Subject: Strawberry picking robot for table-top rows

Hello,

We pick strawberries under contract for growers with raised table-top rows, and we build our own field equipment. We now need a strawberry picking robot that drives itself along a lane, picks ripe fruit on both sides, looks at every berry from all round and packs it into punnets. We would build 24 a year. One picking unit is enough at first, but keep the other end clear for a second.

Our lanes are 900 mm wide, so it may be 800 mm wide, 2.6 m long and 230 kg at most. Fruit hangs 900 to 1,300 mm above the ground, 450 mm either side of the lane's centre. Allow 0.5 kg at the tool for berry and stalk pull. We want a berry every 15 seconds, with no more than 20 mm of stalk left on.

It carries two 600 x 400 x 120 mm crates, each with ten punnets and weighing 60 N full. One is being filled, the other is a spare that we swap by hand. Their rims should stay below 850 mm. Pickers will lean on whatever holds the crates, with 500 N at its outer edge.

The soil is soft: 15 kPa average ground pressure at most. There are 40 mm drain pipes to cross and a 15° trailer ramp to climb, and we lash it down for the road. It should travel at 0.3 m/s and work an eight-hour shift from a 24 V battery, which suits our chargers. Expect rain and spray (IP54). It needs emergency stops to ISO 13850 at both ends, and two people must be able to push it out when it is dead.

Our workshop does fabrication and machining. We can't pay for moulds or press tools, and two fitters build and repair everything with hand tools, often in the lane. The robot should cost us no more than €40,000 to build.

Regards,
Field Equipment Manager

**Design reasoning**

**1. Soft soil in a narrow lane**

I expect 190 kg empty, so 202 kg (1,980 N) with two full crates. At the 230 kg limit, 15 kPa needs 0.15 m² of contact. Four wheels with 180 mm tyres would each need a patch 209 mm long, which means large, soft tyres that lift the deck and fill the width. Two 180 mm rubber tracks with 608 mm on the ground give 1,980 / (2 x 0.18 x 0.608) = 9 kPa.

Turning on the spot decides the drive. With 0.7 friction it takes 0.7 x 1,980 x 0.608 / 4 = 211 N m. Over the 516 mm gauge, and with rolling drag, that is about 510 N a track, or 34 N m at the sprocket's 67 mm cord radius. The 15° ramp needs 24 N m. A 500 W worm gear motor on each side gives 56 N m and 0.42 m/s. A lever frees each gearbox for pushing.

**2. Where 21 kg of battery goes**

The battery is 196 mm wide. A bay above a track has about 185 mm, and would carry the weight high. It therefore lies in a central box between the tracks and comes out through a front hatch. Electronics fill the bays above the tracks. The deck lies at 602 mm and the crate rims at 731 mm.

The body is a welded frame of 25 x 25 x 2 mm tube, with 40 x 40 x 3 mm rails on top. It rocks on a rear pivot and two front springs, with 8 mm of travel.

**3. Reaching both rows from one pedestal**

A cross slide that reaches 450 mm each way is wider than the 800 mm limit unless it telescopes, and it can't turn its tool round a stalk. A six-axis arm does both. Its links are 250 mm each, with the shoulder at 1,064 mm. For fruit at 1,300 mm the wrist stands about 390 mm from the shoulder, of 500 mm available.

The links lie side by side, 3 mm apart, so that the elbow folds fully. Motors on the joint axes would add their 62 mm length to each 76 mm link. Instead the shoulder and elbow motors stand in the links' butt ends, where they help to balance the arm, and drive hollow strain wave reducers by belt. Only yaw and roll have their motors, short frameless ones, on the axis.

Torque needed against rated, with estimated masses:

- Shoulder: 9.81 x (3.6 x 0.25 + 2.5 x 0.59) = 23 N m. One motor gives 22, so two share a belt; the size 20 reducer allows 34.
- Elbow: 9.81 x 2.5 x 0.34 = 8 N m, against 22.
- Wrist pitch: about 3 N m, against 5.
- Yaw: about 1.6 N m, against 4. Roll has the same drive and carries its load near its axis.
- Base: 1.4 kg m² brought to 200°/s in 0.2 s takes 24 N m, against a 43 N m peak.

Crossed roller bearings in the reducers carry the tilting loads. Each link is an 8 mm aluminium spine, closed to a box by a milled brace.

**4. An arm that hangs beside its own axis**

The links and post sit behind the base axis, with a moment of about 1.1 kg m. A fan of twenty 6 mm stainless plates, about 11 kg, balances them, so that mainly the arm's sideways reach tilts the pedestal. It costs mass and inertia, and won't stay: see the dangers at the end. Two folded rails and two cheeks form the pedestal's box.

**5. Cables in a turning arm**

Outside loops would catch leaves. Two supply cores, the bus cable and the camera lead, at most 12.5 mm across in a row, pass 14 mm sleeves through the base, shoulder and elbow. A slip ring feeds the head.

**6. Holding a berry without touching it**

Fingers on the fruit bruise it. A stainless hook draws the stalk 30 mm back against a sprung acetal gripper (1.4 to 4.2 N), then against a fixed blade above it. The berry hangs by its stalk. The blade lies 13 mm above the support's underside, which sets the shortest stalk. The screw drive gives 24 N, of which the gripper leaves about 20 for the cut; to be tested on real stalks.

The hook then dips the berry into a lit drum with five cameras, 526 mm from the base axis.

**7. A shelf that people lean on**

500 N at the outer edge is 250 N on each arm, 424 mm from its hinge: 106 N m on a 5 x 40 mm section less its hole, or 80 MPa in S235. The 6 mm brackets see about 110 MPa. Someone who sits down with 750 N brings them to about 170 MPa, so they are S355, which leaves a factor of two. At a corner, though, one arm takes nearly everything. There 500 N gives 160 MPa in the arm and 220 in its bracket, but 1.9 kN at the worst bracket screw, which slips at 1.8; 750 N brings the arm to 240 MPa, past its yield. Arms and brackets must be stronger and better screwed down; their sizes have to be worked out. The shelves fold down for transport, once the robot is off the ramp and on its trailer.

**8. Stopping everything**

A mushroom button on each shelf opens a two-channel contactor circuit. All drives lose power and the spring brakes close.

A trapped hand must come free, so a button on the left side rail frees the brakes of all six joints for as long as it is held. Those of yaw and roll take 0.13 A each, through a core in the wrist cable and a diode on each joint board. The freed arm can sink under its own weight, so someone has to hold it up before the button is pressed.

**9. Twenty-four a year, without moulds**

- Frame and chassis: sawn tube and laser-cut steel, welded in jigs and coated. Milled frame parts would take too much of the €40,000. Holes over the welded frame's rivet nuts are oversize.
- Panels, deck and shelves: laser-cut 5052, folded where needed.
- Arm structure, wheels and driven pulleys: 6061, milled or turned. Reducer seats are bored with their screw holes centred on them.
- Seventeen arm and pedestal covers: PA12, printed from nylon powder. Their curved skins, bosses and lapped seams would each need a mould.
- Bought: tracks, gear motors, servos, reducers, belts, bearings, battery, contactors, computer, cameras, slip ring, hinges and fasteners.

**Order of assembly**

1. Weld and coat chassis and frame.
2. Fit lashing eyes, wheels, gear motors and sprockets, then the tracks with the idlers set back.
3. Set the body on its pivot and springs.
4. Fit battery, bays and wiring, then panels, deck and camera drum.
5. Build the pedestal on the bench and bolt it on; add the turntable.
6. Add upper arm, forearm, wrist and head, threading cables before the covers close.
7. Fit shelves and stop buttons, then calibrate.

**Service in the lane**

Each idler backs off 30 mm, which frees 60 mm of track, and the rear skirt is cut away over the sprockets. With its cover and the front door above it off, a track should then change; to be tested. The door can't stay on, since the track's 12 mm ribs have to cross the idler and only 8 mm is free.

**Check against the brief**

- Width: met, 709 mm over the idler bolts. Length: met, 2,352 mm over the stop buttons.
- Mass: met by estimate, 190 kg; to be weighed.
- Driving itself and finding ripe fruit: to be tested. A depth camera at the far end looks along the lane, and the head has a stereo camera.
- Reach and 0.5 kg payload: met.
- Berry every 15 s: to be tested. The two hook strokes take 2.1 s, and the arm's moves about a second each.
- Stalk under 20 mm: to be tested; 13 mm is the least possible.
- View from all round: five cameras; to be tested. So is packing into punnets.
- Two crates: met. The arm can't reach the far one, which is the hand-swapped spare. Rim: met, 731 mm.
- 500 N lean: strength met at mid-edge, missed at a corner, where a screw slips; stability missed. The robot should rock forward at about 600 N on the front shelf; to be tested. That shelf is no seat. Someone will still sit there, so the idlers must move forward until 750 N can't tip it, whatever the arm's pose and with the far crate off. That crate alone is worth 93 N (60 x 1,201 / 771, lengths in mm from the idlers), and the arm's 23 N m, turned forward, another 30 N, so as drawn even 500 N may rock it. How far has to be worked out; longer tracks turn harder, and the doors dip closer to them further forward.
- Ground pressure: met, 9 kPa on average; the arm's end presses harder.
- Drain pipes: met, 50 mm under the cross tubes.
- Speed and ramp: met, the ramp with the shelves up. Lashing: to be tested. Four 5 kN eyes stand on the outer track plates, because from the body their pull would pass through its pivot and springs.
- Eight hours: to be tested. 2.56 kWh allows about 290 W, of which electronics take about 90 W.
- 24 V: met, 25.6 V nominal. Chargers: open; the buyer has to say whether theirs suit lithium iron phosphate and the socket's pilot contact. IP54: to be tested.
- ISO 13850: a button at each end; conformity to be tested.
- Pushing when dead: to be tested; about 200 N on the level.
- Second unit: partly met; space and cross rails are there, but those rails still need bearers under their middles. These have to be worked out round the track motors' cables, and the model doesn't have them.
- No moulds or press tools: met. Hand-tool repair: met for the battery, to be tested for the rest.
- €40,000: not costed; parts and hours have to be priced before release. Laser-cut sheet, sawn tube, printed covers and stock drives serve it.

Dangers that I can't accept: the counterweight passes 5 mm from the pedestal cover, and the tracks run 8 mm under the doors, or 2 mm when the body dips fully, both unguarded. The counterweight must go, and a plain lid close the cable way under it, because a fixed guard would hang over the front crate and stay open where the post turns. Its 1.1 kg m, or 11 N m, lies square to the arm's 23 N m, so the pedestal's tilting moment rises only to √(23² + 11²), about 25 N m. Without it, though, the head's knuckle can strike the pedestal cover once the shoulder has turned 54° from the pose drawn, and the dip into the drum takes 78°. A plain limit on the shoulder therefore won't do; one that heeds elbow and wrist has to be worked out. The tracks need covers on the chassis that come off for a track change; 45 mm a side is free. How these close the way in under the front skirt and through the arches over the sprockets, make no new nip, leave the lashing eyes free and still let the doors off has to be worked out. The arm's end has no obstacle sensor, so the robot backs slowly, with the head camera turned down the lane. The far end, which leads at 0.3 m/s, has only an ordinary depth camera. Each end needs a safety-rated sensor that stops the tracks, and the pair will take its share of the €40,000. Its kind and place have to be worked out: it must bear rain, tell people from table legs, see far enough to stop the robot in time and leave the battery hatch free. The arm can strike pickers too: at 200°/s its wrist, 0.5 m out, moves at 1.7 m/s over the shelf they lean on. The sensor at that end must therefore stop the arm as well, and how people beside it are protected has to be worked out.

The model that follows still shows the robot without six changes: the counterweight's removal, idlers further forward, track covers, the two sensors, protection for people beside the arm, and stronger shelf arms and brackets. Each of them keeps someone from being hurt, so I won't release it for building until all six are drawn and checked.

design.py (build123d, millimetres) builds the pieces and their assembly, and ends with product, the parts list, where each made piece names the folder of its shop programs. Its other words: bodies: what moves as one, the first standing still; joins: how the copies of a body hold; joints: a tree, each at 0 in the pose drawn; flexible: thin and springy; stops: copies that meet at the end of a range; couples: gears, screws, belts and cables; followers: pushed along until they touch; springs: their two ends; cables: drawn only; order: each copy with the way it comes from, and how far; show: about six seconds of the product at work; set: formed after fitting; prop: only held or worked on; carries: the load of its use; yearly: how many are made in a year; spec: the ratings, loads, sizes and flows of such a product; drives: what moves each axis; tools: tool points with their payload. Part 1 of 6:

FILE: design.py
"""Tracked strawberry picking robot with one six-axis arm."""

import functools
import math
from collections import defaultdict
from contextlib import contextmanager

from build123d import *


# ---------------------------------------------------------------- tracks and chassis
TRACK_X, TRACK_W = 258, 180  # centre and width of a 180 x 60 rubber track
TRACK_LINKS, CARCASS, LUG = 33, 14, 14
GUIDE_IN, GUIDE_OUT, GUIDE_H = 21, 33, 12  # ribs that keep the wheels in line
IDLER = (-318, 125, 97)  # y, z, radius
SPROCKET = (392, 162, 60)
SPROCKET_TEETH, SPROCKET_TIP, SPROCKET_T = 7, 76, 12
ROAD_R, ROAD_Z, ROAD_Y = 45, 73, (-90, 100, 290)
WHEEL_W, WHEEL_BORE = 40, 36
WHEEL_BEARING, DRIVE_BEARING = (20, 42, 12), (25, 52, 18)  # 6004, and self-aligning 2205
PLATE_T, PLATE_GAP = 6, 128  # track plates and the room between them
DRIVE_PILOT, DRIVE_PCD, DRIVE_FLANGE = 50, 84, 100  # gear motor's face
CAP_HOLE, CAP_FLOOR = 8.2, 2  # the bearing cap floats on its screws until the shaft has centred it
DRIVE_SHAFT, DRIVE_KEY, KEYWAY = 25, (8, 7, 36), (8.04, 15.8)  # DIN 6885 key
HUB_D, HUB_FROM, HUB_TO, HUB_SCREW_Z = 45, -20, 30, 21
TENSION_BAR, TENSION_BLOCK, TENSION_LUG, TENSION_GAP, JACK_L = (30, 20), 30, 16, 32, 70
IDLER_TRAVEL = (-12, 30)  # set right back it frees 60 of cord line; a rib takes 38 to cross the idler and 42 to cross the sprocket
GEAR_CASE = 98  # from the gear motor's flange to the face that carries its freewheel lever
CROSS_TUBE, CROSS_TUBE_WALL, CROSS_TUBE_Y, CROSS_TUBE_Z = 40, 3, (-173, 190), 70
RAIL_IN, RAIL_OUT, RAIL_T, RAIL_Z = 122, 156, 4, 90
RAIL_LIP, RAIL_WEB, RAIL_FROM, RAIL_TO = 18, 62, -600, 270
SIDE_STOP_Y = -585  # a bolt in each rail limits the nose's sway
PIVOT_Y, PIVOT_D, BUSH_D = 230, 12, 16  # the body rocks about this shaft
SPRING_X, SPRING_Y, SPRING_SEAT, SPRING_TOP = 140, -505, 190, 258
SPRING_D, SPRING_WIRE, SPRING_COILS, SPRING_FREE = 36, 5, 5, 80  # the pair bears 1.5 times the body's weight before it dips
SPRING_LUG_T, SPRING_SEAT_T, SPRING_POST_D, BUMP = 8, 4, 16, 8

# ---------------------------------------------------------------- body
TUBE, TUBE_WALL = 25, 2  # frame tube
CAGE_X, FLANK_X = 118, 305.5  # centres of the uprights and of the door posts
KEEL_Z, SILL_Z, BEAM_Z = 130.5, 275.5, 547.5
NOSE_Y, STATIONS = -615.5, (-470, -72, 312)
SILL_X, SILL_HOLE = (CAGE_X + FLANK_X) / 2, 50
PANEL_X = SILL_X + SILL_HOLE
BEAM_HOLE_X = 190
SIDE_RAIL, SIDE_RAIL_WALL, SIDE_RAIL_X, SIDE_RAIL_END = 40, 3, 280, 560
FRAME_TOP = BEAM_Z + TUBE / 2 + SIDE_RAIL
NOSE_FACE, FRONT_FACE, REAR_FACE = NOSE_Y - TUBE / 2, STATIONS[0] - TUBE / 2, STATIONS[2] + TUBE / 2
SKIN_T, SKIRT_Z, BODY_HALF = 1.5, 262, 298
FRONT_R, REAR_R, TAIL_Y = 130, 60, 540
ARCH, ARCH_R = (340, 466, 290), 12  # from y, to y and top of the cut-out under which a track is lifted over its sprocket
HATCH_HALF, HATCH_Z, HATCH_T, HATCH_LIP = 131, (118, 443), 2, (100, 18)  # the lip's half width and depth
HINGE_HEIGHTS, LEAF_SCREW, LEAF_HALF, LEAF_T, FIXED_LEAF_T, KNUCKLE_D = (183, 340), 27, 37, 4.5, 3, 8
HATCH_FACE, HATCH_EDGE, PANEL_SCREW_Z = NOSE_FACE - LEAF_T - HATCH_T, 135, 483
HATCH_AXIS = (-135.5, HATCH_FACE)
LATCH, LATCH_EAR, LATCH_HOLES, LATCH_Z, LATCH_PIN, LATCH_THROW = (18, 40, 14), 4, [(0, -14), (0, 14)], 382, 6, 7
RECESS_X, RECESS_Z = 158, 498
DOOR_Z, DOOR_DEPTH, DOOR_T, DOOR_SCREW, DOOR_SCREW_Z = (258, 564), 19, 1.5, 6, 105
DOOR_TAPE, DOOR_TAPE_GAP, BUFFER_AT = (5, 8), 3.5, (280, 510)  # foam between side rail and doors, squeezed by 30 %
DOOR_MID = sum(DOOR_Z) / 2
DOOR_PAD, DOOR_PAD_AT = (8, 20, 3), (305, 322)  # on the front edge of the right door
DECK_T, DECK_SCREW_Y = 2, (-545, -327, -109, 109, 327, 545)
LEAD_HOLE, LEAD_Z = 12.2, 578  # M12 gland where a stop button's lead enters an end panel
DECK_TOP = FRAME_TOP + DECK_T
TRAY_T, TRAY_SCREW_X, TRAY_TOP = 2, 70, 288
BATTERY, BATTERY_Y, CLAMP_W, CLAMP_FOOT, CLAMP_LIP = (196, 520, 215), -110, 120, 32, 25
BATTERY_PLUG, BATTERY_PLUG_AT = (26, 56, 24), (60, -202)
PAD, PAD_GAP = (100, 20, 6), 4  # foam under each clamp's lip, squeezed by a third
BAY_T, BAY_TOP, BAY_SCREW_Z, BAY_EDGE, DRIVER_HOLE = 3, 520, (320, 500), FLANK_X - TUBE / 2 - 4, 6.5
WAY_HOLE, BAY_WAYS = 20, {-1: [(-265, 364)], 1: [(-298, 480), (-262, 480), (-270, 434), (230, 480)]}  # y and z of the grommets in each wall
BULKHEAD_T, FAN, FAN_SCREWS, FAN_X, FAN_Z = 2, 80, 71.5, 205, 440  # it closes the rear, and carries the 80 mm fans
MOTOR_WAY, LEAD_WAY, ROW_CAMERA_WAY_X = (10, 16), (5, 10), -40  # bore and hole of the grommets for single cables
# Units on the bay walls: side, y, z, length, height, depth
UNITS = {"Contactor": (1, -370, 420, 150, 80, 60), "Track controller": (1, 40, 420, 170, 130, 45),
         "Fuse block": (1, -165, 420, 160, 90, 40), "Charge relay": (1, -370, 335, 90, 56, 35),
         "Track contactor": (1, 195, 350, 100, 60, 55), "Arm contactor": (1, -165, 331, 100, 60, 55),
         "Computer": (-1, 70, 420, 230, 160, 70), "DC converter": (-1, -370, 420, 120, 80, 40)}
EAR = 7  # screw holes lie this far inside a unit's corners
FUSE_BOX, FUSE_BOX_AT = (84, 50, 34), (-354, 488)  # on the battery's side of the right wall
BOARD, BOARD_HOLES, BOARD_AT, BOARD_T, BOARD_LIFT = (100, 70), (90, 60), (-190, 420), 1.6, 10
SOCKET_T, SOCKET_AT, SOCKET_HOLES, ISOLATOR_AT, ISOLATOR_HOLES = 3, (226, 361), (76, 76), (232, 460), (52, 48)
RADIO, RADIO_AT, AERIAL_AT, STUB_AT = (110, 160, 140), (172, -170), (-236, -190), (242, 198)
FOOT_SEAL, FOOT_GROOVE = (34, 2), (2.7, 1.5)  # O-ring round the cable way under radio and aerial, and its groove
VENT_AT, VENT, VENT_SCREW = (-90, 268), (66, 94, 22), 66
RESET_Y, RESCUE_Y, SWITCH_WAY_Y = 24, -36, 260  # along the side rails
EYE_Z, EYE_SCREW = 98, 30  # the lashing eyes stand over the axles of two road wheels on each side
EYE_PLATE, EYE_BOW = (24, 5), (12, 21, 14)  # width and thickness; inner radius, outer radius and width
ROW_CAMERA, ROW_CAMERA_Z, ROW_CAMERA_SCREW = (110, 30, 28), 520, 40

# ---------------------------------------------------------------- shelves, crates, chamber
CRATE, CRATE_Y, CRATE_WALL = (600, 400, 120), 883, 4
LATTICE_PITCH, LATTICE_W, LATTICE_Z = 125, 102, (22, 104)
PUNNET, PUNNET_PITCH = (108, 178, 62), (113, 186)
SHELF_Z, SHELF_T, SHELF_RIM, SHELF_HALF, SHELF_Y = 608, 3, 24, 304, (679, 1089)
SHELF_RIB, SHELF_RIB_X, SHELF_RIB_Y = (5, 16), (78, 255), 1010  # depth at its outer and its inner end, and where it lies
# 750 N on a shelf's outer edge give 120 MPa in its arms, 170 in its brackets, and 1.4 kN at the screw that bears most, which slips at 1.8
HINGE_Y, HINGE_Z, HINGE_R, LOCK_ARM, STOP_ARM = 665, 575, 20, 53, 25
SHELF_ARM_T, SHELF_ARM_SCREWS, SHELF_SCREW_X = 5, (730, 1030), 278
BRACKET_T, BRACKET_SCREWS, BRACKET_TAIL, STOP_DROP = 6, (380, 512, 542), 30, 26
SWITCH, SWITCH_AT, SWITCH_SCREW = (30, 24, 12), (581, 582), 7  # it senses the shelf arm's tail
STOP_BOX, STOP_BOX_DEEP, STOP_HEAD, STOP_Z, STOP_SCREW_X = 72, 56, 59, 614, 22
STOP_SCREW_Z, LEAD_SWING = SHELF_Z + 17, 150  # the lead swings out this far before it goes under the shelf
CHAMBER_D, CHAMBER_H, CHAMBER_WALL, CHAMBER_CAMERAS = 205, 117, 3, 5
CHAMBER_PAD, CHAMBER_FOOT, CHAMBER_LID_T, CAMERA_Z, CAMERA_SCREW, CAMERA_H = 106, 111, 3, 74, 14, 48
CHAMBER_X = CHAMBER_FOOT - SIDE_RAIL_X  # one foot stands over the side rail
CHAMBER_RIB, CHAMBER_RIB_TURNS = (3, 3), (-22, -16, 16, 22)  # height and width, and directions beside each camera
COLLAR_D, COLLAR_H, COLLAR_CURB, COLLAR_PCD, LAMP_PCD = 85, 44, 5, 100, 150

# ---------------------------------------------------------------- arm
BASE_TURN, LEAN, ELBOW_TURN, PITCH_TURN, YAW_TURN = 32, 17, 116, 47, 58
BASE_Y, SHOULDER_Z, UPPER_ARM, FOREARM = -498, 1064, 250, 250
MOUNT_Y, MOUNT_T, MOUNT_FOOT, MOUNT_LOW, MOUNT_TAB, MOUNT_SCREW_X = (403, 520), 4, 38, 46, 54, 38
MOUNT_HOLE = 24  # from the web's outer face to the screws
CHEEK_T, CHEEK_FLANGE, CHEEK_SCREW_X, CHEEK_SCREW_Z, CHEEK_WAY_Z = 3, 27, 37, (24, 133), 40  # two cheeks close the arm's rails to a box
BEARER_Y = (-560, -360)  # two tubes under the deck carry the middle of those rails
BASE_PLATE_Z, BASE_PLATE_T, BASE_PLATE = 759, 6, (-126, 103, -564, -366)
PILLAR_D, PILLAR_R, PILLAR_TURNS, SEAT_PLATE_T, SEAT_PLATE_D = 14, 50, (35, 115, 215, 295), 8, 116
PILOT, DOWEL, DOWEL_L = 1.5, 3, 10  # recess that centres a reducer's output, and ISO 2338 pins
SMALL_DOWEL, SMALL_DOWEL_L = 2, 8  # two of them centre and clock what a small reducer's output carries
BASE_BELT_WAY, BUSH_HOLE = 156, 28  # direction of the base motor from the axis, and the cable bushes' holes
COWL, COWL_Z, COWL_R, COWL_EDGE, COWL_TAPER, COWL_SCREW_X = (-135, 112, -573, -357), (745, 839), 45, 12, 5, 31
BAR_W, BAR_Z, BAR_BACK, BAR_FRONT, WAY_W, WELL = 75, (843, 870), 212, 110, 16, 17
POST_FACE, POST_T, POST_SCREW_X, POST_DOWEL_X, POST_COVER_T = 180.5, 27, 21, 33, 3
POST_COVER_SCREWS = [(x, y) for x in (-27, 27) for y in (-158, -60)]
FAN_R, FAN_HALF, FAN_T, FAN_RIM, FAN_START = 200, 33, 6, 20, 20  # radius, half angle, plate, rim width
RIM_PLATES, FAN_PLATES, CAP_PLATES, CAP_R = 13, 4, 2, 168
FAN_BOLT_R, FAN_BOLT_TURN, FAN_SCREWS_U = 190, 29, (-65, 45, 90)
# Links are built with x along them and z along their axes, measured forward from the base axis.
# Outlines are chains of circles (x, y, radius); a negative radius is hollow.
WALL, EDGE_R = 2.4, 24
LAP, LAP_PLAY, SEAM_GAP = 3, 0.2, 0.4  # the shells' seams are half laps, closed on a bead of non-setting sealant
UPPER_Z, FORE_Z = (-179, -103), (-100, -24)
UPPER_LINE = [(-83, 0, 100), (-122, -45, 53), (190, -124, -80), (UPPER_ARM, 0, 50), (190, 124, -80), (-122, 45, 53)]
FORE_LINE = [(-130, 0, 49), (-10, 0, 51), (186, -183, -150), (FOREARM, 0, 41), (186, 183, -150), (-10, 0, 51)]
UPPER_SPLIT, FORE_SPLIT = 105, 83  # cross seams
UPPER_BOSSES, FORE_BOSSES, BOSS_Y, BOSS_D = (-75, 70, 125, 200), (-158, -70, 122, 205), 14, 10
UPPER_SUNK, FORE_SUNK, WRIST_SUNK, KNUCKLE_SUNK, BARREL_SUNK, NOSE_SUNK = 2, 6, 12, 8, 3.4, 7  # where the shells' screws bear
UPPER_STRAPS, FORE_STRAP, STRAP_Y, WIDE_STRAP, WIDE_STRAP_Y, STRAP_T = (-33, 65, 152), 116, 10, -98, 40, 3
SPINE_T, UPPER_SPINE_Z, FORE_SPINE_Z = 8, -163, -87
# A brace is screwed on each spine, and closes it to a box: from x, to x, height
UPPER_BRACE, FORE_BRACE, BRACE_WALL, BRACE_ROOF = (4, 236, 20), (4, 230, 30), 7, 3
BRACE_SCREWS, BRACE_DOWELS = (10, 53, 96, 139, 182, 224), (32, 203)  # along each wall
DOWEL_SLOT, DOWEL_DEPTH = (DOWEL + 1, DOWEL + 0.05), DOWEL_L / 2 + 1  # a brace's second dowel stands in a slot that points at the first
BRANCH, BRANCH_EAR, FORE_WAY = (44, 44, 20), 26, (170, 24, 12)  # fuse block in each link; x, length and width of the forearm's cable way
ELBOW_HUB_D, ELBOW_HUB_BORE, ELBOW_HUB_H, ELBOW_HUB_PCD, ELBOW_WAY, ELBOW_WAY_Z = 64, 48, 48, 56, 16, 28
PITCH_SEAT_Z, PITCH_SLOT, PITCH_FEET = -38.5, (34, 17), (60, 120, 240, 300)
MOTOR_TRAVEL, PITCH_TRAVEL = (-1, 1), (-1, 6)  # slid right in, the pitch motor leaves its belt 12 slack, 2.6 more than its flange takes
STANDOFF, TWIN_Y = 50, 30
NEMA23, NEMA17 = (57, 47.14, 38.1), (42, 31, 22)  # face, screw square, pilot
MOTOR_L, SHAFT_L, SMALL_SHAFT_L = 62, 30, 26
# Hollow strain wave units by frame size: flange, body, output and input
REDUCERS = {
    20: dict(od=95, ft=8, pcd=84, n=12, m=3, body=74, depth=25.5, out=19, low=32.5, bore=21, shaft=26, outd=62, opcd=46, on=8, om=4, deep=6, ind=34, ipcd=26),
    17: dict(od=84, ft=7, pcd=74, n=12, m=3, body=64, depth=28.5, out=20, low=35.5, bore=19, shaft=24, outd=54, opcd=40, on=12, om=3, deep=4.5, ind=32, ipcd=25.5),
    11: dict(od=58, ft=5, pcd=50, n=4, m=2.5, body=42, depth=18, out=15, low=26, bore=10, shaft=14, outd=35, opcd=26, on=4, om=2.5, deep=5, ind=14, ipcd=0)}
BELT_PITCH, BELT_W, BELT_LAND, BELT_BACK, GROOVE_SUNK = 3, 9, 0.38, 0.8, 0.3  # HTD 3M
INPUT_TEETH, MOTOR_TEETH, PITCH_TEETH, SMALL_TEETH = 44, 30, 30, 20
BASE_BELT, SHOULDER_BELT, ELBOW_BELT, PITCH_BELT = 100, 150, 116, 136  # teeth
PULLEY_H, PULLEY_RECESS, PULLEY_MID, PULLEY_HUB, PULLEY_SUNK = 11, 1, 13.85, 7.5, 4
SLEEVE, SMALL_SLEEVE, PITCH_SLEEVE_L = (16, 1, 73), (8, 0.5, 96), 67  # cable sleeves: diameter, wall, length
SLEEVE_FLANGE, SLEEVE_SUNK = (30, 2), 3  # the large one's flange, and the depth of its seat in the turntable
# A guide over the free end of the shoulder's and the elbow's sleeve holds the cores' bend
GUIDE_T, GUIDE_D, GUIDE_THROAT, GUIDE_W, GUIDE_SCREWS, UPPER_GUIDE_LIFT, FORE_GUIDE_LIFT = 5, 30, 13.6, 18, [(44, -14), (44, 14)], 18, 10
TIE, TIE_X, TIE_SPAN, ELBOW_CORE = (2.5, 1), 22, 14, 3  # width and thickness of its cable tie, where that lies, and the cores through the elbow
SLEEVE_FIT, SLEEVE_SEAT, SLEEVE_MOUTH, SLEEVE_CAP = 8.03, 4.5, 10, (12, 4, 2)  # a small one's hole and depth in a bracket, the cone above it, and the cap's diameter, grip and lip
CAP_BEARING, SLEEVE_BUSH = 12.1, (8.03, 10.04, 3)  # their far ends run in the forearm's spine, and in a bush in each joint board
# The small joint of wrist yaw and head roll, measured back from its reducer's seat
CAN_D, CAN_STEP, CAN_WEB, CAN_END, CAN_BORE, CAN_PCD = 46, 23, 43, 48, 37.6, 52
ROTOR_BEARING, ROTOR_TAIL, TAIL_FLAT, MOTOR_LEAD_R = (15, 24, 5), 13, 6, 16.5  # 6802; the shaft's end, and its flat from the axis
STATOR_D, STATOR_Z, STATOR_L, ROTOR_BORE = 40, 39, 8, 17
BRAKE_L, BRAKE_PCD, JOINT_BOARD_D, JOINT_BOARD_HOLE, JOINT_BOARD_LIFT = 10, 41.8, 48, 10, 7
# Encoders: a ring magnet for the motor, and for the output a copper target with an inductive head, which neither makes nor minds a steady field
MAGNET, MAGNET_Z, SENSOR_R = (20, 4.5), 63, 10.15  # diameter and length, rear face, and where its sensor finds 45 mT along the radius and 55 across it
TARGET, TARGET_Z, READ_HEAD = (20, 3.5), 72.5, (20, 2)
SLIP_RING, SLIP_SHAFT, STAY_T = (6.9, 20), (3, 3), 1.5  # diameter and length of its case, and of its shaft outside
HUB_SCREW_DROP = 4.2
YAW_Z, YAW_SEAT, KNUCKLE_DROP, ROLL_SEAT = 15, 29.5, 42, 48
RING, RING_T, RING_SCREW, FOOT_T, FOOT_W, FOOT_L = 60, 8, 7, 6, 36, 30
# Wrist shell: x, half width, half thickness
WRIST_ROWS = [(-62, 9, 7), (-60, 19, 15), (-55, 29, 23), (-47, 38, 30), (-36, 45, 34), (-22, 49, 36), (-6, 49, 36), (10, 46, 36), (27, 41, 36), (43.5, 36, 36)]
HEAD_R, NECK_R, KNUCKLE_BACK, HEAD_SEAM = 41, 35.5, 37.5, 27
NECK_SCREW_X, NECK_SUNK = -5, 12
# Greased felt seals the running gaps, and foam what passes through a shell
YAW_SEAL, ROLL_SEAL = (34, 64, 1.2), (2, 4)  # bore, diameter and thickness of the washer, which grips the output; thickness and width of the strip
SPIGOT_R, SPIGOT_WALL, SPIGOT_END, FRONT_WALL = 36.9, 1.6, 33, 1.7  # the knuckle reaches into the barrel, and carries that strip
WRIST_GASKET, FOOT_GAP, NOSE_GASKET, SNOUT_GAP = (8, 2), 1.4, (5, 3), 2  # width and thickness of each foam tape, and the gap that it fills
# Head barrel: x, drop of the centre, radius
BARREL_ROWS = [(HEAD_SEAM + 1, 0, 41), (38, 0, 41), (48, 0, 41), (58, 0, 41), (68, 0, 41), (82, 1, 42), (92, 3.5, 44.5), (100, 5, 46)]
NOSE_TIP, NOSE_EDGE = 146, 38
NOSE_LAP = 2.2  # a lip of the barrel reaches this far into the nose
BARREL_SCREWS, NOSE_SCREW = (40, 88), 107
HEAD_FACE = ROLL_SEAT + REDUCERS[11]["out"]
HEAD_FLANGE_T, HEAD_FLANGE_SCREW, HEAD_PLATE_T, HEAD_PLATE_HALF = 8, 21, 6, 36
SUPPORT, SUPPORT_HALF, SUPPORT_TOP, SUPPORT_SCREWS, SUPPORT_SCREW_Y = (77, 204), 8, 16, (97, 118), -3
HOOK_FROM, HOOK_TIP, HOOK_T, HOOK_HALF, HOOK_STROKE = 110, 233, 4, 6, 30
HOOK_PLAY, HOOK_LIFT, BARB_RAKE, BRIDGE_T, BRIDGE_ROOM = 0.2, 0.15, 2, 4.4, 0.5  # play at the sides, and above and below
HOOK_Z, HOOK_SCREWS, STALK_WAY = SUPPORT_TOP - HOOK_T - HOOK_LIFT, (112.5, 128.5), 193
BLADE, BLADE_T, BLADE_BEVEL, BLADE_SCREWS = (131, 202), 1, 25, (138, 148)
GRIPPER, GRIPPER_LUG, GRIPPER_TRAVEL, GRIPPER_Y = (186, 206), 5, 10, -2
GRIP_SPRING = dict(wire=0.45, outer=3.8, active_coils=34, free_length=37, fitted_length=32)  # 1.4 to 4.2 N, 160 to 470 MPa
SCREW_AT, HOOK_MOTOR_FACE, HOOK_MOTOR_FOOT, HOOK_MOTOR_SCREW = (20, 14.5), 88.5, 101, 4.8  # lead screw's y and z
LEAD, LEAD_NUT, NUT_COLLAR = 1, (7, 9), (9, 1.5)  # Tr 4 x 1 screw, and its nut's diameter and length
CAMERA_X, CAMERA_SCREW_Y, LENS_Y, LENS_Z = (112, 130), 15, 12, -13
LENS_WINDOW, LENS_WINDOW_X, LENS_HOLE = (15, 1.1), 141, 12  # glass over each lens, its seat, and the hole behind it
WIPER_X, WIPER_T, WIPER_DEEP, DRAIN_X, DRAIN_D = 143, 3, 6, 150, 3.5  # a wiper on the hook's stem, and the drain in front of it
HEAD_BOARD, HEAD_BOARD_X, HEAD_BOARD_HOLES, HEAD_BOARD_LIFT = (34, 44), 91, [(-11, -16), (-11, 16)], 13

# ---------------------------------------------------------------- threads and screws
PITCH = {1.6: 0.35, 2: 0.4, 2.5: 0.45, 3: 0.5, 4: 0.7, 5: 0.8, 6: 1, 8: 1.25, 10: 1.5, 12: 1.5}  # M12 is fine
CLEAR = {1.6: 1.8, 2: 2.4, 2.5: 2.9, 3: 3.4, 4: 4.5, 5: 5.5, 6: 6.6, 8: 9, 10: 11}
COARSE = {4: 5, 6: 7, 8: 8.6}  # holes over the welded frame's nuts
CAP_HEAD = {1.6: (3, 1.5), 2: (3.8, 1.5), 2.5: (4.5, 2), 3: (5.5, 2.5), 4: (7, 3), 5: (8.5, 4), 6: (10, 5), 8: (13, 6), 10: (16, 8)}
BUTTON_HEAD = {2.5: (4.7, 1.4, 1.5), 3: (5.7, 1.65, 2), 4: (7.6, 2.2, 2.5), 5: (9.5, 2.75, 3), 6: (10.5, 3.3, 4), 8: (14, 4.4, 5)}
HEXAGON = {4: (7, 2.8, 3.2), 6: (10, 4, 5.2), 8: (13, 5.3, 6.8), 10: (16, 6.4, 8.4), 12: (18, 7.5, 6)}  # across flats, head, nut (M12: thin)
RIVET_NUT = {4: (6, 7, 8.7, 4.5), 6: (9, 10, 11.2, 6.5), 8: (11, 12, 13.5, 8)}  # hole, countersunk head, length as set, thread
CLINCH = {3: (4.2, 6.3, 1.5), 4: (5.4, 7.9, 2), 5: (6.4, 8.7, 2)}  # hole, body, height
CUT, UP, DOWN = Mode.SUBTRACT, (Align.CENTER, Align.CENTER, Align.MIN), (Align.CENTER, Align.CENTER, Align.MAX)
X, Y, Z = Vector(1, 0, 0), Vector(0, 1, 0), Vector(0, 0, 1)
SIDES = (-1, 1)
BLACK, RED, YELLOW, ORANGE, GREY, VIOLET = "black rubber", "red plastic", "#e8c21a plastic", "#e8741c plastic", "grey plastic", "#6b4f9e plastic"


# ================================================================ features
def on(origin, z=Z, x=None):
    """A place whose z axis points along z."""
    z = Vector(z)
    return Location(Plane(origin, x_dir=x or (Y if abs(z.X) > 0.9 else X - z * z.X), z_dir=z))


def polar(radius, degrees):
    return radius * math.cos(math.radians(degrees)), radius * math.sin(math.radians(degrees))


def circle_of(pcd, count, start=0):
    return [polar(pcd / 2, start + 360 * k / count) for k in range(count)]


def corners(wide, high, centre=(0, 0)):
    return [(centre[0] + i * wide / 2, centre[1] + j * high / 2) for i in SIDES for j in SIDES]


def flange_holes(size):
    return circle_of(REDUCERS[size]["pcd"], REDUCERS[size]["n"])


def output_holes(size):
    return circle_of(REDUCERS[size]["opcd"], REDUCERS[size]["on"], 180 / REDUCERS[size]["on"])


def output_pins():
    return circle_of(REDUCERS[11]["opcd"], 2, 90)


def block(x0, x1, y0, y1, z0, z1, mode=Mode.ADD):
    with Locations(((x0 + x1) / 2, (y0 + y1) / 2, (z0 + z1) / 2)):
        Box(abs(x1 - x0), abs(y1 - y0), abs(z1 - z0), mode=mode)


def rod(d, z0, z1, mode=Mode.ADD):
    with Locations((0, 0, min(z0, z1))):
        Cylinder(d / 2, abs(z1 - z0), align=UP, mode=mode)


def holes(places, d, depth, z=0):
    """Holes that go down from points (x, y) at height z, or from places."""
    with Locations(*[p if isinstance(p, Location) else Pos(*p, z) for p in places]):
        Cylinder(d / 2, depth, align=DOWN, mode=CUT)


def tapped(places, d, depth, z=0):
    """Blind threads, drilled three pitches deeper."""
    holes(places, d, depth, z)
    holes(places, round(d - PITCH[d], 2), depth + 3 * PITCH[d], z)


def spun(points, edge=0.5):
    """The half section of a turned piece from (radius, z), counter-clockwise, with its outer corners chamfered."""
    outline = []
    for a, b, c in zip(points[-1:] + points[:-1], points, points[1:] + points[:1]):
        back, ahead = Vector(*a) - Vector(*b), Vector(*c) - Vector(*b)
        square = ahead.normalized().cross(back.normalized()).Z > 0.99
        if edge and square and b[0] > 0 and min(back.length, ahead.length) > 2.5 * edge:
            outline += [Vector(*b) + back.normalized() * edge, Vector(*b) + ahead.normalized() * edge]
        else:
            outline.append(Vector(*b))
    with BuildSketch(Plane.XZ) as section:
        Polygon(*[(p.X, p.Y) for p in outline], align=None)
    return section.sketch


def strip(points, t, radii, plane):
    """The section of bent sheet: points run along one face, and the metal lies to their left."""
    path = [Vector(*p) for p in points]
    ways = [(b - a).normalized() for a, b in zip(path, path[1:])]
    left = [Z.cross(w) * t for w in ways]
    other = [path[0] + left[0], *(p + a + b for p, a, b in zip(path[1:-1], left, left[1:])), path[-1] + left[-1]]
    radii = radii if isinstance(radii, list) else [radii] * (len(path) - 2)
    with BuildSketch(plane) as section:
        Polygon(*[(p.X, p.Y) for p in path + other[::-1]], align=None)
        for k, r in enumerate(radii, 1):
            inner, outer = (other[k], path[k]) if ways[k - 1].cross(ways[k]).Z > 0 else (path[k], other[k])
            fillet(section.vertices().sort_by_distance(outer)[0], r + t)
            fillet(section.vertices().sort_by_distance(inner)[0], r)
    return section.sketch


def wraps(circles):
    """For a band drawn counter-clockwise round circles: each circle with the heading on arrival and the turn on it."""
    heads = []
    for (x0, y0, r0), (x1, y1, r1) in zip(circles, circles[1:] + circles[:1]):
        heads.append(math.atan2(y1 - y0, x1 - x0) - math.asin((r1 - r0) / math.hypot(x1 - x0, y1 - y0)))
    return [(c, a, math.copysign((math.copysign(1, c[2]) * (b - a)) % math.tau, c[2])) for c, a, b in zip(circles, heads[-1:] + heads[:-1], heads)]


def rim_point(circle, heading, grow=0):
    return circle[0] + (circle[2] + grow) * math.sin(heading), circle[1] - (circle[2] + grow) * math.cos(heading)


def band(circles, grow=0, plane=Plane.XY):
    """The face inside that band, grown all round."""
    arcs = [[rim_point(c, a + turn * f, grow) for f in (0, 0.5, 1)] for c, a, turn in wraps(circles)]
    with BuildSketch(plane) as face:
        with BuildLine():
            for arc, following in zip(arcs, arcs[1:] + arcs[:1]):
                ThreePointArc(*arc)
                Line(arc[2], following[0])
        make_face()
    return face.sketch


def band_legs(circles):
    """Each wrap of the band with its arc length and the straight run after it."""
    laps = wraps(circles)
    return [(c, a, turn, c[2] * turn, math.dist(rim_point(c, a + turn), rim_point(n[0], a + turn))) for (c, a, turn), n in zip(laps, laps[1:] + laps[:1])]


def band_length(circles):
    return sum(arc + run for *_, arc, run in band_legs(circles))


def along_band(legs, s, out=0):
    """The point s along a band and out beyond it, with its heading."""
    s %= sum(arc + run for *_, arc, run in legs)
    for circle, heading, turn, arc, run in legs:
        if s <= arc:
            return (*rim_point(circle, heading + s / circle[2], out), heading + s / circle[2])
        if s <= arc + run + 1e-9:
            x, y = rim_point(circle, heading + turn, out)
            return x + (s - arc) * math.cos(heading + turn), y + (s - arc) * math.sin(heading + turn), heading + turn
        s -= arc + run


def beside_band(circles, xs, inset):
    """Points that far inside both long sides of a band, at each x."""
    legs, length = band_legs(circles), band_length(circles)
    side = [p[:2] for k in range(int(4 * length)) if (p := along_band(legs, k / 4, -inset))[1] > 0]
    return [(x, hand * round(min(side, key=lambda p: abs(p[0] - x))[1], 1)) for x in xs for hand in SIDES]


def tooth_turns(circles, pitch):
    """How far each wheel is turned so that it meshes with a band whose first tooth lies at its start."""
    turns, s = [], 0
    for circle, heading, _, arc, run in band_legs(circles):
        turns.append(math.degrees(heading + (-s % pitch) / circle[2]) - 90)
        s += arc + run
    return turns


def pitch_radius(teeth):
    return teeth * BELT_PITCH / math.tau


def belt_circles(teeth, driven, driver, offsets=(0,)):
    """The driven pulley at the origin, and the motors as far along -x as the belt's length asks."""
    low, high = 40, 400
    for _ in range(50):
        far = (low + high) / 2
        circles = [(0, 0, pitch_radius(driven)), *((-far, y, pitch_radius(driver)) for y in offsets)]
        low, high = (far, high) if band_length(circles) < teeth * BELT_PITCH else (low, far)
    return circles


BELTS = {BASE_BELT: belt_circles(BASE_BELT, INPUT_TEETH, MOTOR_TEETH),
         SHOULDER_BELT: belt_circles(SHOULDER_BELT, INPUT_TEETH, MOTOR_TEETH, (TWIN_Y, -TWIN_Y)),
         ELBOW_BELT: belt_circles(ELBOW_BELT, INPUT_TEETH, MOTOR_TEETH),
         PITCH_BELT: belt_circles(PITCH_BELT, PITCH_TEETH, SMALL_TEETH)}
BASE_MOTOR_AT = polar(-BELTS[BASE_BELT][1][0], BASE_BELT_WAY)
SHOULDER_MOTOR_X, ELBOW_MOTOR_X = BELTS[SHOULDER_BELT][1][0], BELTS[ELBOW_BELT][1][0]
PITCH_MOTOR_X = FOREARM + BELTS[PITCH_BELT][1][0]
TRACK_LINE = [SPROCKET, IDLER, (ROAD_Y[-1], ROAD_Z, ROAD_R)]
TRACK_CORDS = [(y, z, r + CARCASS / 2) for y, z, r in TRACK_LINE]
TRACK_PITCH = band_length(TRACK_CORDS) / TRACK_LINKS
SPROCKET_TURN = tooth_turns(TRACK_CORDS, TRACK_PITCH)[0]
IDLER_SLOT, IDLER_SLOT_Y = IDLER_TRAVEL[1] - IDLER_TRAVEL[0], IDLER[0] + sum(IDLER_TRAVEL) / 2


def square_tube(length, size=TUBE, wall=TUBE_WALL):
    """Square tube along z, centred."""
    with BuildSketch(Plane.XY.offset(-length / 2)) as section:
        RectangleRounded(size, size, wall)
        Rectangle(size - 2 * wall, size - 2 * wall, mode=CUT)
    extrude(section.sketch, amount=length)


def wall_holes(face, spots, d, size=TUBE, wall=TUBE_WALL):
    """Countersunk holes for rivet nuts in the wall of a square tube that looks along face, at (across, z)."""
    with Locations(*[on(face * (size / 2) + Z.cross(face) * across + Z * z, face) for across, z in spots]):
        CounterSinkHole(RIVET_NUT[d][0] / 2, RIVET_NUT[d][1] / 2, wall + 0.5, 90)


def hex_socket(flats, top, depth):
    with BuildSketch(Plane.XY.offset(top)) as socket:
        RegularPolygon(flats / 2, 6, major_radius=False)
    extrude(socket.sketch, amount=-depth, mode=CUT)


# ================================================================ standard parts
def make_cap_screw(d, length):
    with BuildPart() as screw:
        rod(CAP_HEAD[d][0], 0, d)
        rod(d, -length, 0)
        hex_socket(CAP_HEAD[d][1], d, 0.55 * d)
    return screw.part


def make_button_screw(d, length):
    across, high, key = BUTTON_HEAD[d]
    with BuildPart() as screw:
        revolve(spun([(0, -length), (d / 2, -length), (d / 2, 0), (across / 2, 0), (across / 2, 0.15 * high), (0.4 * across, 0.65 * high), (0.25 * across, high), (0, high)], 0))
        hex_socket(key, high, 0.6 * high)
    return screw.part


def make_hex_bolt(d, length):
    with BuildPart() as bolt:
        with BuildSketch():
            RegularPolygon(HEXAGON[d][0] / 2, 6, major_radius=False)
        extrude(amount=HEXAGON[d][1])
        rod(d, -length, 0)
    return bolt.part


def make_set_screw(d, length):
    with BuildPart() as screw:
        revolve(spun([(0, -length), (0.38 * d, -length), (d / 2, 0.12 * d - length), (d / 2, 0), (0, 0)], 0))
        hex_socket(d / 2, 0, 0.4 * length)
    return screw.part


def make_tapping_screw():
    with BuildPart() as screw:
        revolve(spun([(0, -9.5), (1.45, -8), (1.45, 0), (2.8, 0), (2.8, 1.4), (1.6, 2.3), (0, 2.3)], 0))
        block(-1.4, 1.4, -0.35, 0.35, 1, 2.3, CUT)
        block(-0.35, 0.35, -1.4, 1.4, 1, 2.3, CUT)
    return screw.part


def make_nut(d):
    with BuildPart() as nut:
        with BuildSketch():
            RegularPolygon(HEXAGON[d][0] / 2, 6, major_radius=False)
            Circle(d / 2, mode=CUT)
        extrude(amount=HEXAGON[d][2])
    return nut.part


def make_lock_nut(d, high):
    flats, _, nut = HEXAGON[d]
    with BuildPart() as part:
        add(make_nut(d))
        revolve(spun([(d / 2, nut), (0.47 * flats, nut), (0.4 * flats, high), (d / 2, high)], 0))
    return part.part


def make_rivet_nut(d, wall):
    """As set: its head lies flush on z = 0, and its neck is folded to a collar behind the wall."""
    hole, head, length, thread = RIVET_NUT[d]
    r, collar, neck = hole / 2, 0.675 * hole, thread - length
    with BuildPart() as nut:
        revolve(spun([(d / 2, -length), (r, -length), (r, neck), (collar, neck), (collar, -wall), (r, -wall), (r, r - head / 2), (head / 2, 0), (0.6 * d, 0), (0.6 * d, neck), (d / 2, neck)], 0))
    return nut.part


def make_clinch_nut(d):
    hole, body, high = CLINCH[d]
    with BuildPart() as nut:
        revolve(spun([(d / 2, -0.9), (hole / 2, -0.9), (hole / 2, 0), (body / 2, 0), (body / 2, high), (d / 2, high)], 0))
    return nut.part


def make_cable_gland():
    with BuildPart() as gland:
        revolve(spun([(0, -8), (6, -8), (6, 5.5), (8.4, 5.5), (8.4, 16), (6, 22), (0, 22)], 0))
        with BuildSketch():
            RegularPolygon(7.5, 6, major_radius=False)
        extrude(amount=3.5)
        rod(6, -8, 22, CUT)
    return gland.part


def make_ring(bore, outside, length):
    with BuildPart() as ring:
        rod(outside, 0, length)
        rod(bore, 0, length, CUT)
    return ring.part


def make_dowel(d, length):
    with BuildPart() as pin:
        rod(d, 0, length)
    return pin.part


def make_standoff():
    with BuildPart() as standoff:
        with BuildSketch():
            RegularPolygon(3.5, 6, major_radius=False)
        extrude(amount=STANDOFF)
        holes([on((0, 0, STANDOFF)), on((0, 0, 0), -Z)], 4, 12)
    return standoff.part


# ================================================================ tracks and chassis
# Flat pieces of the track units are drawn with x along the robot, y up and z across.
def make_track():
    legs = band_legs(TRACK_CORDS)

    def link(k):
        y, z, heading = along_band(legs, k * TRACK_PITCH)
        return on((y, z, 0), (math.sin(heading), -math.cos(heading), 0), (math.cos(heading), math.sin(heading), 0))

    with BuildPart() as track:
        for side in SIDES:  # staggered, swept lugs
            with BuildSketch(Plane.XY.offset(2)) as foot:
                Polygon(*[(u, side * w) for u, w in ((-26, 12), (2, 12), (22, 58), (22, 89), (-8, 89), (-8, 62))][::side], align=None)
            with BuildSketch(Plane.XY.offset(CARCASS / 2 + LUG + 1)) as top:
                Polygon(*[(u, side * w) for u, w in ((-20, 15), (-4, 15), (16, 59), (16, 86), (-2, 86), (-2, 61))][::side], align=None)
            lug = loft([foot.sketch.face(), top.sketch.face()], mode=Mode.PRIVATE)
            with Locations(*[link(k + 0.25 * side + 0.5) for k in range(TRACK_LINKS)]):
                add(lug)
        extrude(band(TRACK_LINE, CARCASS + LUG), amount=TRACK_W, both=True, mode=Mode.INTERSECT)
        extrude(band(TRACK_LINE, CARCASS), amount=TRACK_W / 2, both=True)
        extrude(band(TRACK_LINE), amount=TRACK_W, both=True, mode=CUT)
        for z in (-GUIDE_OUT, GUIDE_IN):
            plane = Plane.XY.offset(z)
            extrude(band(TRACK_LINE, 1, plane) - band(TRACK_LINE, -GUIDE_H, plane), amount=GUIDE_OUT - GUIDE_IN, dir=Z)
        with Locations(*[link(k) for k in range(TRACK_LINKS)]):  # holes for the sprocket's teeth
            Box(32, SPROCKET_T + 6, CARCASS + 8, mode=CUT)
    return track.part


def make_track_plate():
    with BuildPart() as plate:
        with BuildSketch():
            add(band([(*SPROCKET[:2], 54), (IDLER[0] - 7, IDLER[1] + 10, 62), (IDLER[0] + 68, ROAD_Z, 32), (ROAD_Y[-1], ROAD_Z, 32)]))
            with Locations((65, 145)):
                RectangleRounded(480, 56, 14, mode=CUT)
            with Locations((IDLER_SLOT_Y, IDLER[1])):
                SlotCenterToCenter(IDLER_SLOT, CLEAR[10], mode=CUT)
            with Locations(*[(y, CROSS_TUBE_Z) for y in CROSS_TUBE_Y]):
                RectangleRounded(CROSS_TUBE + 0.4, CROSS_TUBE + 0.4, CROSS_TUBE_WALL, mode=CUT)
        extrude(amount=PLATE_T / 2, both=True)
        holes([(y, ROAD_Z) for y in ROAD_Y], CLEAR[10], PLATE_T, PLATE_T / 2)
        holes([(y + k * EYE_SCREW, EYE_Z) for y in ROAD_Y[:2] for k in SIDES], CLEAR[8], PLATE_T, PLATE_T / 2)  # the lashing eyes' screws in the outer plate
        holes([SPROCKET[:2]], DRIVE_PILOT + 0.3, PLATE_T, PLATE_T / 2)
        with Locations(SPROCKET[:2]):
            holes(circle_of(DRIVE_PCD, 4, 45), 6, PLATE_T, PLATE_T / 2)
            holes(circle_of(DRIVE_PCD, 4), CLEAR[6], PLATE_T, PLATE_T / 2)  # the motor's screws in the inner plate, and their driver in the outer
    return plate.part


def make_cross_tube():
    with BuildPart() as tube:
        square_tube(2 * (TRACK_X + PLATE_GAP / 2 + PLATE_T + 6), CROSS_TUBE, CROSS_TUBE_WALL)
    return tube.part


def chassis_rail(side):
    """A channel with a tall outer web, along y; its underside is z = 0."""
    points = [(side * RAIL_IN, RAIL_LIP), (side * RAIL_IN, 0), (side * RAIL_OUT, 0), (side * RAIL_OUT, RAIL_WEB)][::side]
    with BuildPart() as rail:
        extrude(strip(points, RAIL_T, RAIL_T, Plane.XZ.offset(-RAIL_FROM)), amount=RAIL_TO - RAIL_FROM, dir=Y)
        with BuildSketch(Plane.YZ.offset(side * RAIL_OUT)):
            with Locations((IDLER_SLOT_Y, IDLER[1] - RAIL_Z)):
                SlotCenterToCenter(IDLER_SLOT, 26)  # room for the idler's bolt and its spanner
            with Locations(*[(y, KEEL_Z - RAIL_Z) for y in (SIDE_STOP_Y, PIVOT_Y)]):
                Circle(CLEAR[8] / 2)
        extrude(amount=-side * RAIL_T, mode=CUT)
        holes([(side * SPRING_X, SPRING_Y)], CLEAR[8], RAIL_T, RAIL_T)
    return rail.part


def make_left_chassis_rail():
    return chassis_rail(-1)


def make_right_chassis_rail():
    return chassis_rail(1)


def wheel(radius):
    seat, half, floor = WHEEL_BEARING[1] / 2 - 0.01, WHEEL_W / 2, WHEEL_W / 2 - WHEEL_BEARING[2]
    with BuildPart() as part:
        revolve(spun([(seat, -half), (radius, -half), (radius, half), (seat, half), (seat, floor), (WHEEL_BORE / 2, floor), (WHEEL_BORE / 2, -floor), (seat, -floor)], 1))
    return part.part


def make_road_wheel():
    return wheel(ROAD_R)


def make_idler():
    return wheel(IDLER[2])


def make_axle():
    """It slides through its bearings, and ends short of its sleeve, so that its screw clamps the inner rings."""
    half, seat, end = PLATE_GAP / 2, WHEEL_BEARING[0] / 2 - 0.01, PLATE_GAP / 2 - 0.3
    with BuildPart() as axle:
        revolve(spun([(0, -half), (12.5, -half), (12.5, -WHEEL_W / 2), (seat, -WHEEL_W / 2), (seat, end), (0, end)]))
        tapped([on((0, 0, end)), on((0, 0, -half), -Z)], 10, 20)
    return axle.part


def axle_ring(length):
    bore = WHEEL_BEARING[0] / 2 + 0.1
    with BuildPart() as ring:
        revolve(spun([(bore, 0), (12.5, 0), (12.5, length), (bore, length)]))
    return ring.part


def make_axle_sleeve():
    return axle_ring((PLATE_GAP - WHEEL_W) / 2)


def make_bearing_spacer():
    return axle_ring(WHEEL_W - 2 * WHEEL_BEARING[2])


def make_tension_block():
    with BuildPart() as piece:
        Box(TENSION_BLOCK, *TENSION_BAR, align=UP)
        holes([(0, 0)], CLEAR[10], TENSION_BAR[1], TENSION_BAR[1])
    return piece.part


def make_tension_lug():
    with BuildPart() as lug:
        Box(TENSION_LUG, *TENSION_BAR, align=UP)
        holes([on((TENSION_LUG / 2, 0, TENSION_BAR[1] / 2), X)], 8, TENSION_LUG)
    return lug.part


def make_sprocket():
    with BuildPart() as sprocket:
        with BuildSketch():
            Circle(SPROCKET[2])
            with PolarLocations(0, SPROCKET_TEETH):
                Polygon((SPROCKET[2] - 3, -13), (SPROCKET_TIP, -4), (SPROCKET_TIP, 4), (SPROCKET[2] - 3, 13), align=None)
            fillet(vertices(), 3)
            Circle(HUB_D / 2 + 0.15, mode=CUT)
        extrude(amount=SPROCKET_T / 2, both=True)
        holes(circle_of(DRIVE_PCD, 4, -SPROCKET_TURN), 14, SPROCKET_T, SPROCKET_T / 2)  # a driver passes to the motor's screws
    return sprocket.part


def make_sprocket_hub():
    bore = DRIVE_SHAFT / 2 + 0.015
    with BuildPart() as hub:
        revolve(spun([(bore, HUB_FROM), (HUB_D / 2, HUB_FROM), (HUB_D / 2, HUB_TO), (bore, HUB_TO)]))
        block(0, KEYWAY[1], -KEYWAY[0] / 2, KEYWAY[0] / 2, HUB_FROM, HUB_TO, CUT)
        holes([on((-HUB_D / 2, 0, HUB_SCREW_Z), -X)], 6, HUB_D / 2)
    return hub.part


def make_bearing_cap():
    """Carries the outer end of the drive shaft; its flange lies on z = 0."""
    seat, top = DRIVE_BEARING[1] / 2 - 0.006, CAP_FLOOR + DRIVE_BEARING[2]
    with BuildPart() as cap:
        revolve(spun([(23, 0), (DRIVE_FLANGE / 2, 0), (DRIVE_FLANGE / 2, 6), (33, 6), (33, top), (seat, top), (seat, CAP_FLOOR), (23, CAP_FLOOR)]))
        holes(circle_of(DRIVE_PCD, 4, 45), CAP_HOLE, 6, 6)
    return cap.part


def make_track_motor():
    """Worm gear motor: flange on z = 0, shaft along +z, motor upright along +y."""
    with BuildPart() as motor:
        rod(DRIVE_FLANGE, -8, 0)
        rod(DRIVE_PILOT, 0, 4)
        rod(54, -34, -8)
        with BuildSketch(Plane.XY.offset(-34)):
            RectangleRounded(104, 104, 20)
        extrude(amount=34 - GEAR_CASE)
        with Locations(on((12, 52, -66), Y)):
            rod(62, 0, 14)
            rod(76, 14, 150)  # 500 W motor
            rod(70, 150, 195)  # brake and encoder
            rod(18, 195, 207)  # socket
        holes(circle_of(DRIVE_PCD, 4), 6, 8)
        rod(DRIVE_SHAFT + 0.2, -60, 4, CUT)
    return motor.part


def make_freewheel_lever():
    """Turned down, it parts worm wheel and shaft, so that the robot is pushed or towed without power; a hand reaches it under the tail."""
    with BuildPart() as lever:
        rod(26, 0, 7)
        extrude(band([(0, 0, 10), (80, 0, 7)], plane=Plane.XY.offset(3)), amount=4, dir=Z)
    return lever.part


def make_track_motor_shaft():
    middle, r = PLATE_T + PLATE_GAP / 2, DRIVE_SHAFT / 2
    end = 2 * middle + CAP_FLOOR + DRIVE_BEARING[2]
    with BuildPart() as shaft:
        revolve(spun([(0, -59.8), (r, -59.8), (r, 2 * middle), (r - 0.015, 2 * middle), (r - 0.015, end), (0, end)]))  # its end is bonded in the outer bearing
        block(r - 4, r + 3, -DRIVE_KEY[0] / 2, DRIVE_KEY[0] / 2, middle - DRIVE_KEY[2] / 2, middle + DRIVE_KEY[2] / 2)  # fitted key
    return shaft.part


def make_pivot_shaft():
    half, r = RAIL_OUT - RAIL_T, PIVOT_D / 2
    with BuildPart() as shaft:
        rod(2 * r, -half, half)
        tapped([on((0, 0, half)), on((0, 0, -half), -Z)], 8, 16)
    return shaft.part


def make_pivot_bush():
    collar, bore = RAIL_OUT - RAIL_T - CAGE_X - TUBE / 2 - 0.5, PIVOT_D / 2 + 0.1
    with BuildPart() as bush:
        revolve(spun([(bore, -TUBE), (BUSH_D / 2 + 0.03, -TUBE), (BUSH_D / 2 + 0.03, 0), (11, 0), (11, collar), (bore, collar)]))
    return bush.part


def make_spring_post():
    high = SPRING_SEAT - SPRING_SEAT_T - RAIL_Z - RAIL_T
    with BuildPart() as post:
        revolve(spun([(0, 0), (SPRING_POST_D / 2, 0), (SPRING_POST_D / 2, high), (0, high)]))
        tapped([on((0, 0, high)), on((0, 0, 0), -Z)], 8, 20)
    return post.part

def make_body_spring():
    return make_ring(SPRING_D - 2 * SPRING_WIRE, SPRING_D, SPRING_TOP - SPRING_SEAT)


def make_spring_guide():
    """The spring's seat, with a shoulder that ends the body's dip and a neck that passes its lug."""
    top = SPRING_TOP - SPRING_SEAT
    with BuildPart() as guide:
        revolve(spun([(4.5, -SPRING_SEAT_T), (19, -SPRING_SEAT_T), (19, 0), (11.5, 0), (11.5, top - BUMP), (7, top - BUMP), (7, top + SPRING_LUG_T), (4.5, top + SPRING_LUG_T)]))
    return guide.part


# ================================================================ body frame
UPRIGHT_L, POST_L = BEAM_Z - KEEL_Z - TUBE, BEAM_Z - SILL_Z
UPRIGHT_MID, POST_MID, KEEL_MID = (BEAM_Z + KEEL_Z) / 2, (BEAM_Z + SILL_Z - TUBE) / 2, (NOSE_FACE + REAR_FACE) / 2
TRAY_SCREW_Y = (NOSE_Y, STATIONS[2])
MOUNT_SCREW_Y = [y - MOUNT_HOLE for y in MOUNT_Y]
HATCH_SCREWS = [z + end * LEAF_SCREW for z in HINGE_HEIGHTS for end in SIDES]
BEARER_MID = sum(BEARER_Y) / 2


def make_keel():
    with BuildPart() as tube:
        square_tube(REAR_FACE - NOSE_FACE - 2 * TUBE_WALL)
        holes([on((TUBE / 2, 0, PIVOT_Y - KEEL_MID), X)], BUSH_D, TUBE)
    return tube.part


def make_keel_tie():
    with BuildPart() as tube:
        square_tube(2 * CAGE_X - TUBE)
        wall_holes(Y, [(0, side * TRAY_SCREW_X) for side in SIDES], 4)
    return tube.part


def make_upright():
    with BuildPart() as tube:
        square_tube(UPRIGHT_L)
        wall_holes(X, [(0, z - UPRIGHT_MID) for z in BAY_SCREW_Z], 4)
    return tube.part


def make_left_nose_post():
    with BuildPart() as tube:
        square_tube(UPRIGHT_L)
        wall_holes(-Y, [(0, PANEL_SCREW_Z - UPRIGHT_MID)], 4)
        wall_holes(-X, [(0, z - UPRIGHT_MID) for z in HATCH_SCREWS], 4)
    return tube.part


def make_right_nose_post():
    with BuildPart() as tube:
        square_tube(UPRIGHT_L)
        wall_holes(-Y, [(0, PANEL_SCREW_Z - UPRIGHT_MID)], 4)
        holes([on((TUBE / 2, 0, LATCH_Z - UPRIGHT_MID), X)], LATCH_PIN + 0.5, TUBE_WALL)
    return tube.part


def make_nose_tie():
    with BuildPart() as tube:
        square_tube(FRONT_FACE - NOSE_FACE)
    return tube.part


def make_cross_beam():
    with BuildPart() as tube:
        square_tube(2 * FLANK_X + TUBE)
        wall_holes(X, [(0, side * x) for side in SIDES for x in (BEAM_HOLE_X, PANEL_X)], 4)
    return tube.part


def make_sill():
    with BuildPart() as tube:
        square_tube(FLANK_X - CAGE_X - TUBE)
        wall_holes(X, [(0, side * SILL_HOLE) for side in SIDES], 4)
        wall_holes(Y, [(0, 0)], 4)
    return tube.part


def make_door_post():
    with BuildPart() as tube:
        square_tube(POST_L)
        wall_holes(X, corners(2 * DOOR_SCREW, 2 * DOOR_SCREW_Z, (0, DOOR_MID - POST_MID)), 4)
        holes([on((TUBE / 2, 0, z - POST_MID), X) for z in BAY_SCREW_Z], DRIVER_HOLE, TUBE)  # a driver passes to the bay's screws
    return tube.part


def make_side_rail():
    size = dict(size=SIDE_RAIL, wall=SIDE_RAIL_WALL)
    with BuildPart() as tube:
        square_tube(2 * SIDE_RAIL_END, **size)
        wall_holes(Y, [(0, y) for y in (0, *DECK_SCREW_Y)], 4, **size)
        wall_holes(Y, [(0, end * y) for end in SIDES for y in MOUNT_SCREW_Y], 6, **size)
        wall_holes(X, [(0, end * y) for end in SIDES for y in BRACKET_SCREWS], 8, **size)
        holes([on((SIDE_RAIL / 2, 0, y), X) for y in (RESET_Y, RESCUE_Y)], LEAD_HOLE, SIDE_RAIL)
        holes([on((-SIDE_RAIL / 2, 0, end * SWITCH_WAY_Y), -X) for end in SIDES], LEAD_WAY[1], SIDE_RAIL_WALL)
    return tube.part


def make_bearer():
    size = dict(size=SIDE_RAIL, wall=SIDE_RAIL_WALL)
    with BuildPart() as tube:
        square_tube(BEARER_Y[1] - BEARER_Y[0], **size)
        wall_holes(Y, [(0, BEARER_MID + y) for y in MOUNT_SCREW_Y], 6, **size)
    return tube.part


def make_spring_lug():
    with BuildPart() as lug:
        with BuildSketch():
            Polygon((-34, FRONT_FACE - SPRING_Y), (-34, 0), (-14, -22), (22, -22), (22, FRONT_FACE - SPRING_Y), align=None)
            fillet(vertices().filter_by_position(Axis.Y, -30, 1), 10)
            SlotCenterToCenter(3, 15.5, rotation=90, mode=CUT)
        extrude(amount=SPRING_LUG_T)
    return lug.part


# ================================================================ panels, drawn where they stand
CLAMP_SCREWS = [(x, BATTERY_Y + end * (BATTERY[1] / 2 + 21)) for end in SIDES for x in (-40, 40)]
TRAY_Z = KEEL_Z + TUBE / 2
FUSE_BOX_HOLES = [(side * (FUSE_BOX[0] / 2 - EAR), 0) for side in SIDES]


def make_battery_tray():
    half, back = CAGE_X - TUBE / 2 - 0.5, REAR_FACE
    with BuildPart() as tray:
        extrude(strip([(-half, TRAY_TOP), (-half, TRAY_Z), (half, TRAY_Z), (half, TRAY_TOP)], TRAY_T, TRAY_T, Plane.XZ.offset(-NOSE_FACE - 2)), amount=back - NOSE_FACE - 8, dir=Y)
        extrude(strip([(back - 20, TRAY_Z), (back, TRAY_Z), (back, TRAY_TOP)], TRAY_T, TRAY_T, Plane.YZ), amount=half - 2 * TRAY_T - 2, both=True)
        holes([(side * TRAY_SCREW_X, y) for side in SIDES for y in TRAY_SCREW_Y], COARSE[4], TRAY_T, TRAY_Z + TRAY_T)
        holes(CLAMP_SCREWS, CLINCH[5][0], TRAY_T, TRAY_Z + TRAY_T)
    return tray.part


def make_battery_clamp():
    lip = BATTERY[2] + PAD_GAP
    with BuildPart() as clamp:
        extrude(strip([(-CLAMP_LIP, lip), (0, lip), (0, 0), (CLAMP_FOOT, 0)], TRAY_T, TRAY_T, Plane.YZ), amount=CLAMP_W / 2, both=True)
        with BuildSketch():
            with Locations(*[(x, y - BATTERY_Y - BATTERY[1] / 2) for x, y in CLAMP_SCREWS[2:]]):
                SlotCenterToCenter(3, CLEAR[5], rotation=90)
        extrude(amount=TRAY_T, mode=CUT)
    return clamp.part


def make_foam_pad():
    with BuildPart() as pad:
        Box(*PAD, align=DOWN)
    return pad.part


def make_battery():
    with BuildPart() as battery:
        Box(*BATTERY, align=UP)
        fillet(battery.edges().filter_by(Axis.Z) + battery.edges().group_by(Axis.Z)[-1], 5)
        with Locations((*BATTERY_PLUG_AT, BATTERY[2])):  # shrouded, keyed socket with its plug in it
            Box(*BATTERY_PLUG, align=UP)
        with BuildSketch(Plane.XZ.offset(BATTERY[1] / 2)):  # grip
            with Locations((0, BATTERY[2] - 50)):
                SlotOverall(110, 32)
        extrude(amount=-30, mode=CUT)
    return battery.part


def unit_holes(name):
    _, y, z, length, high, _ = UNITS[name]
    return corners(length - 2 * EAR, high - 2 * EAR, (y, z))
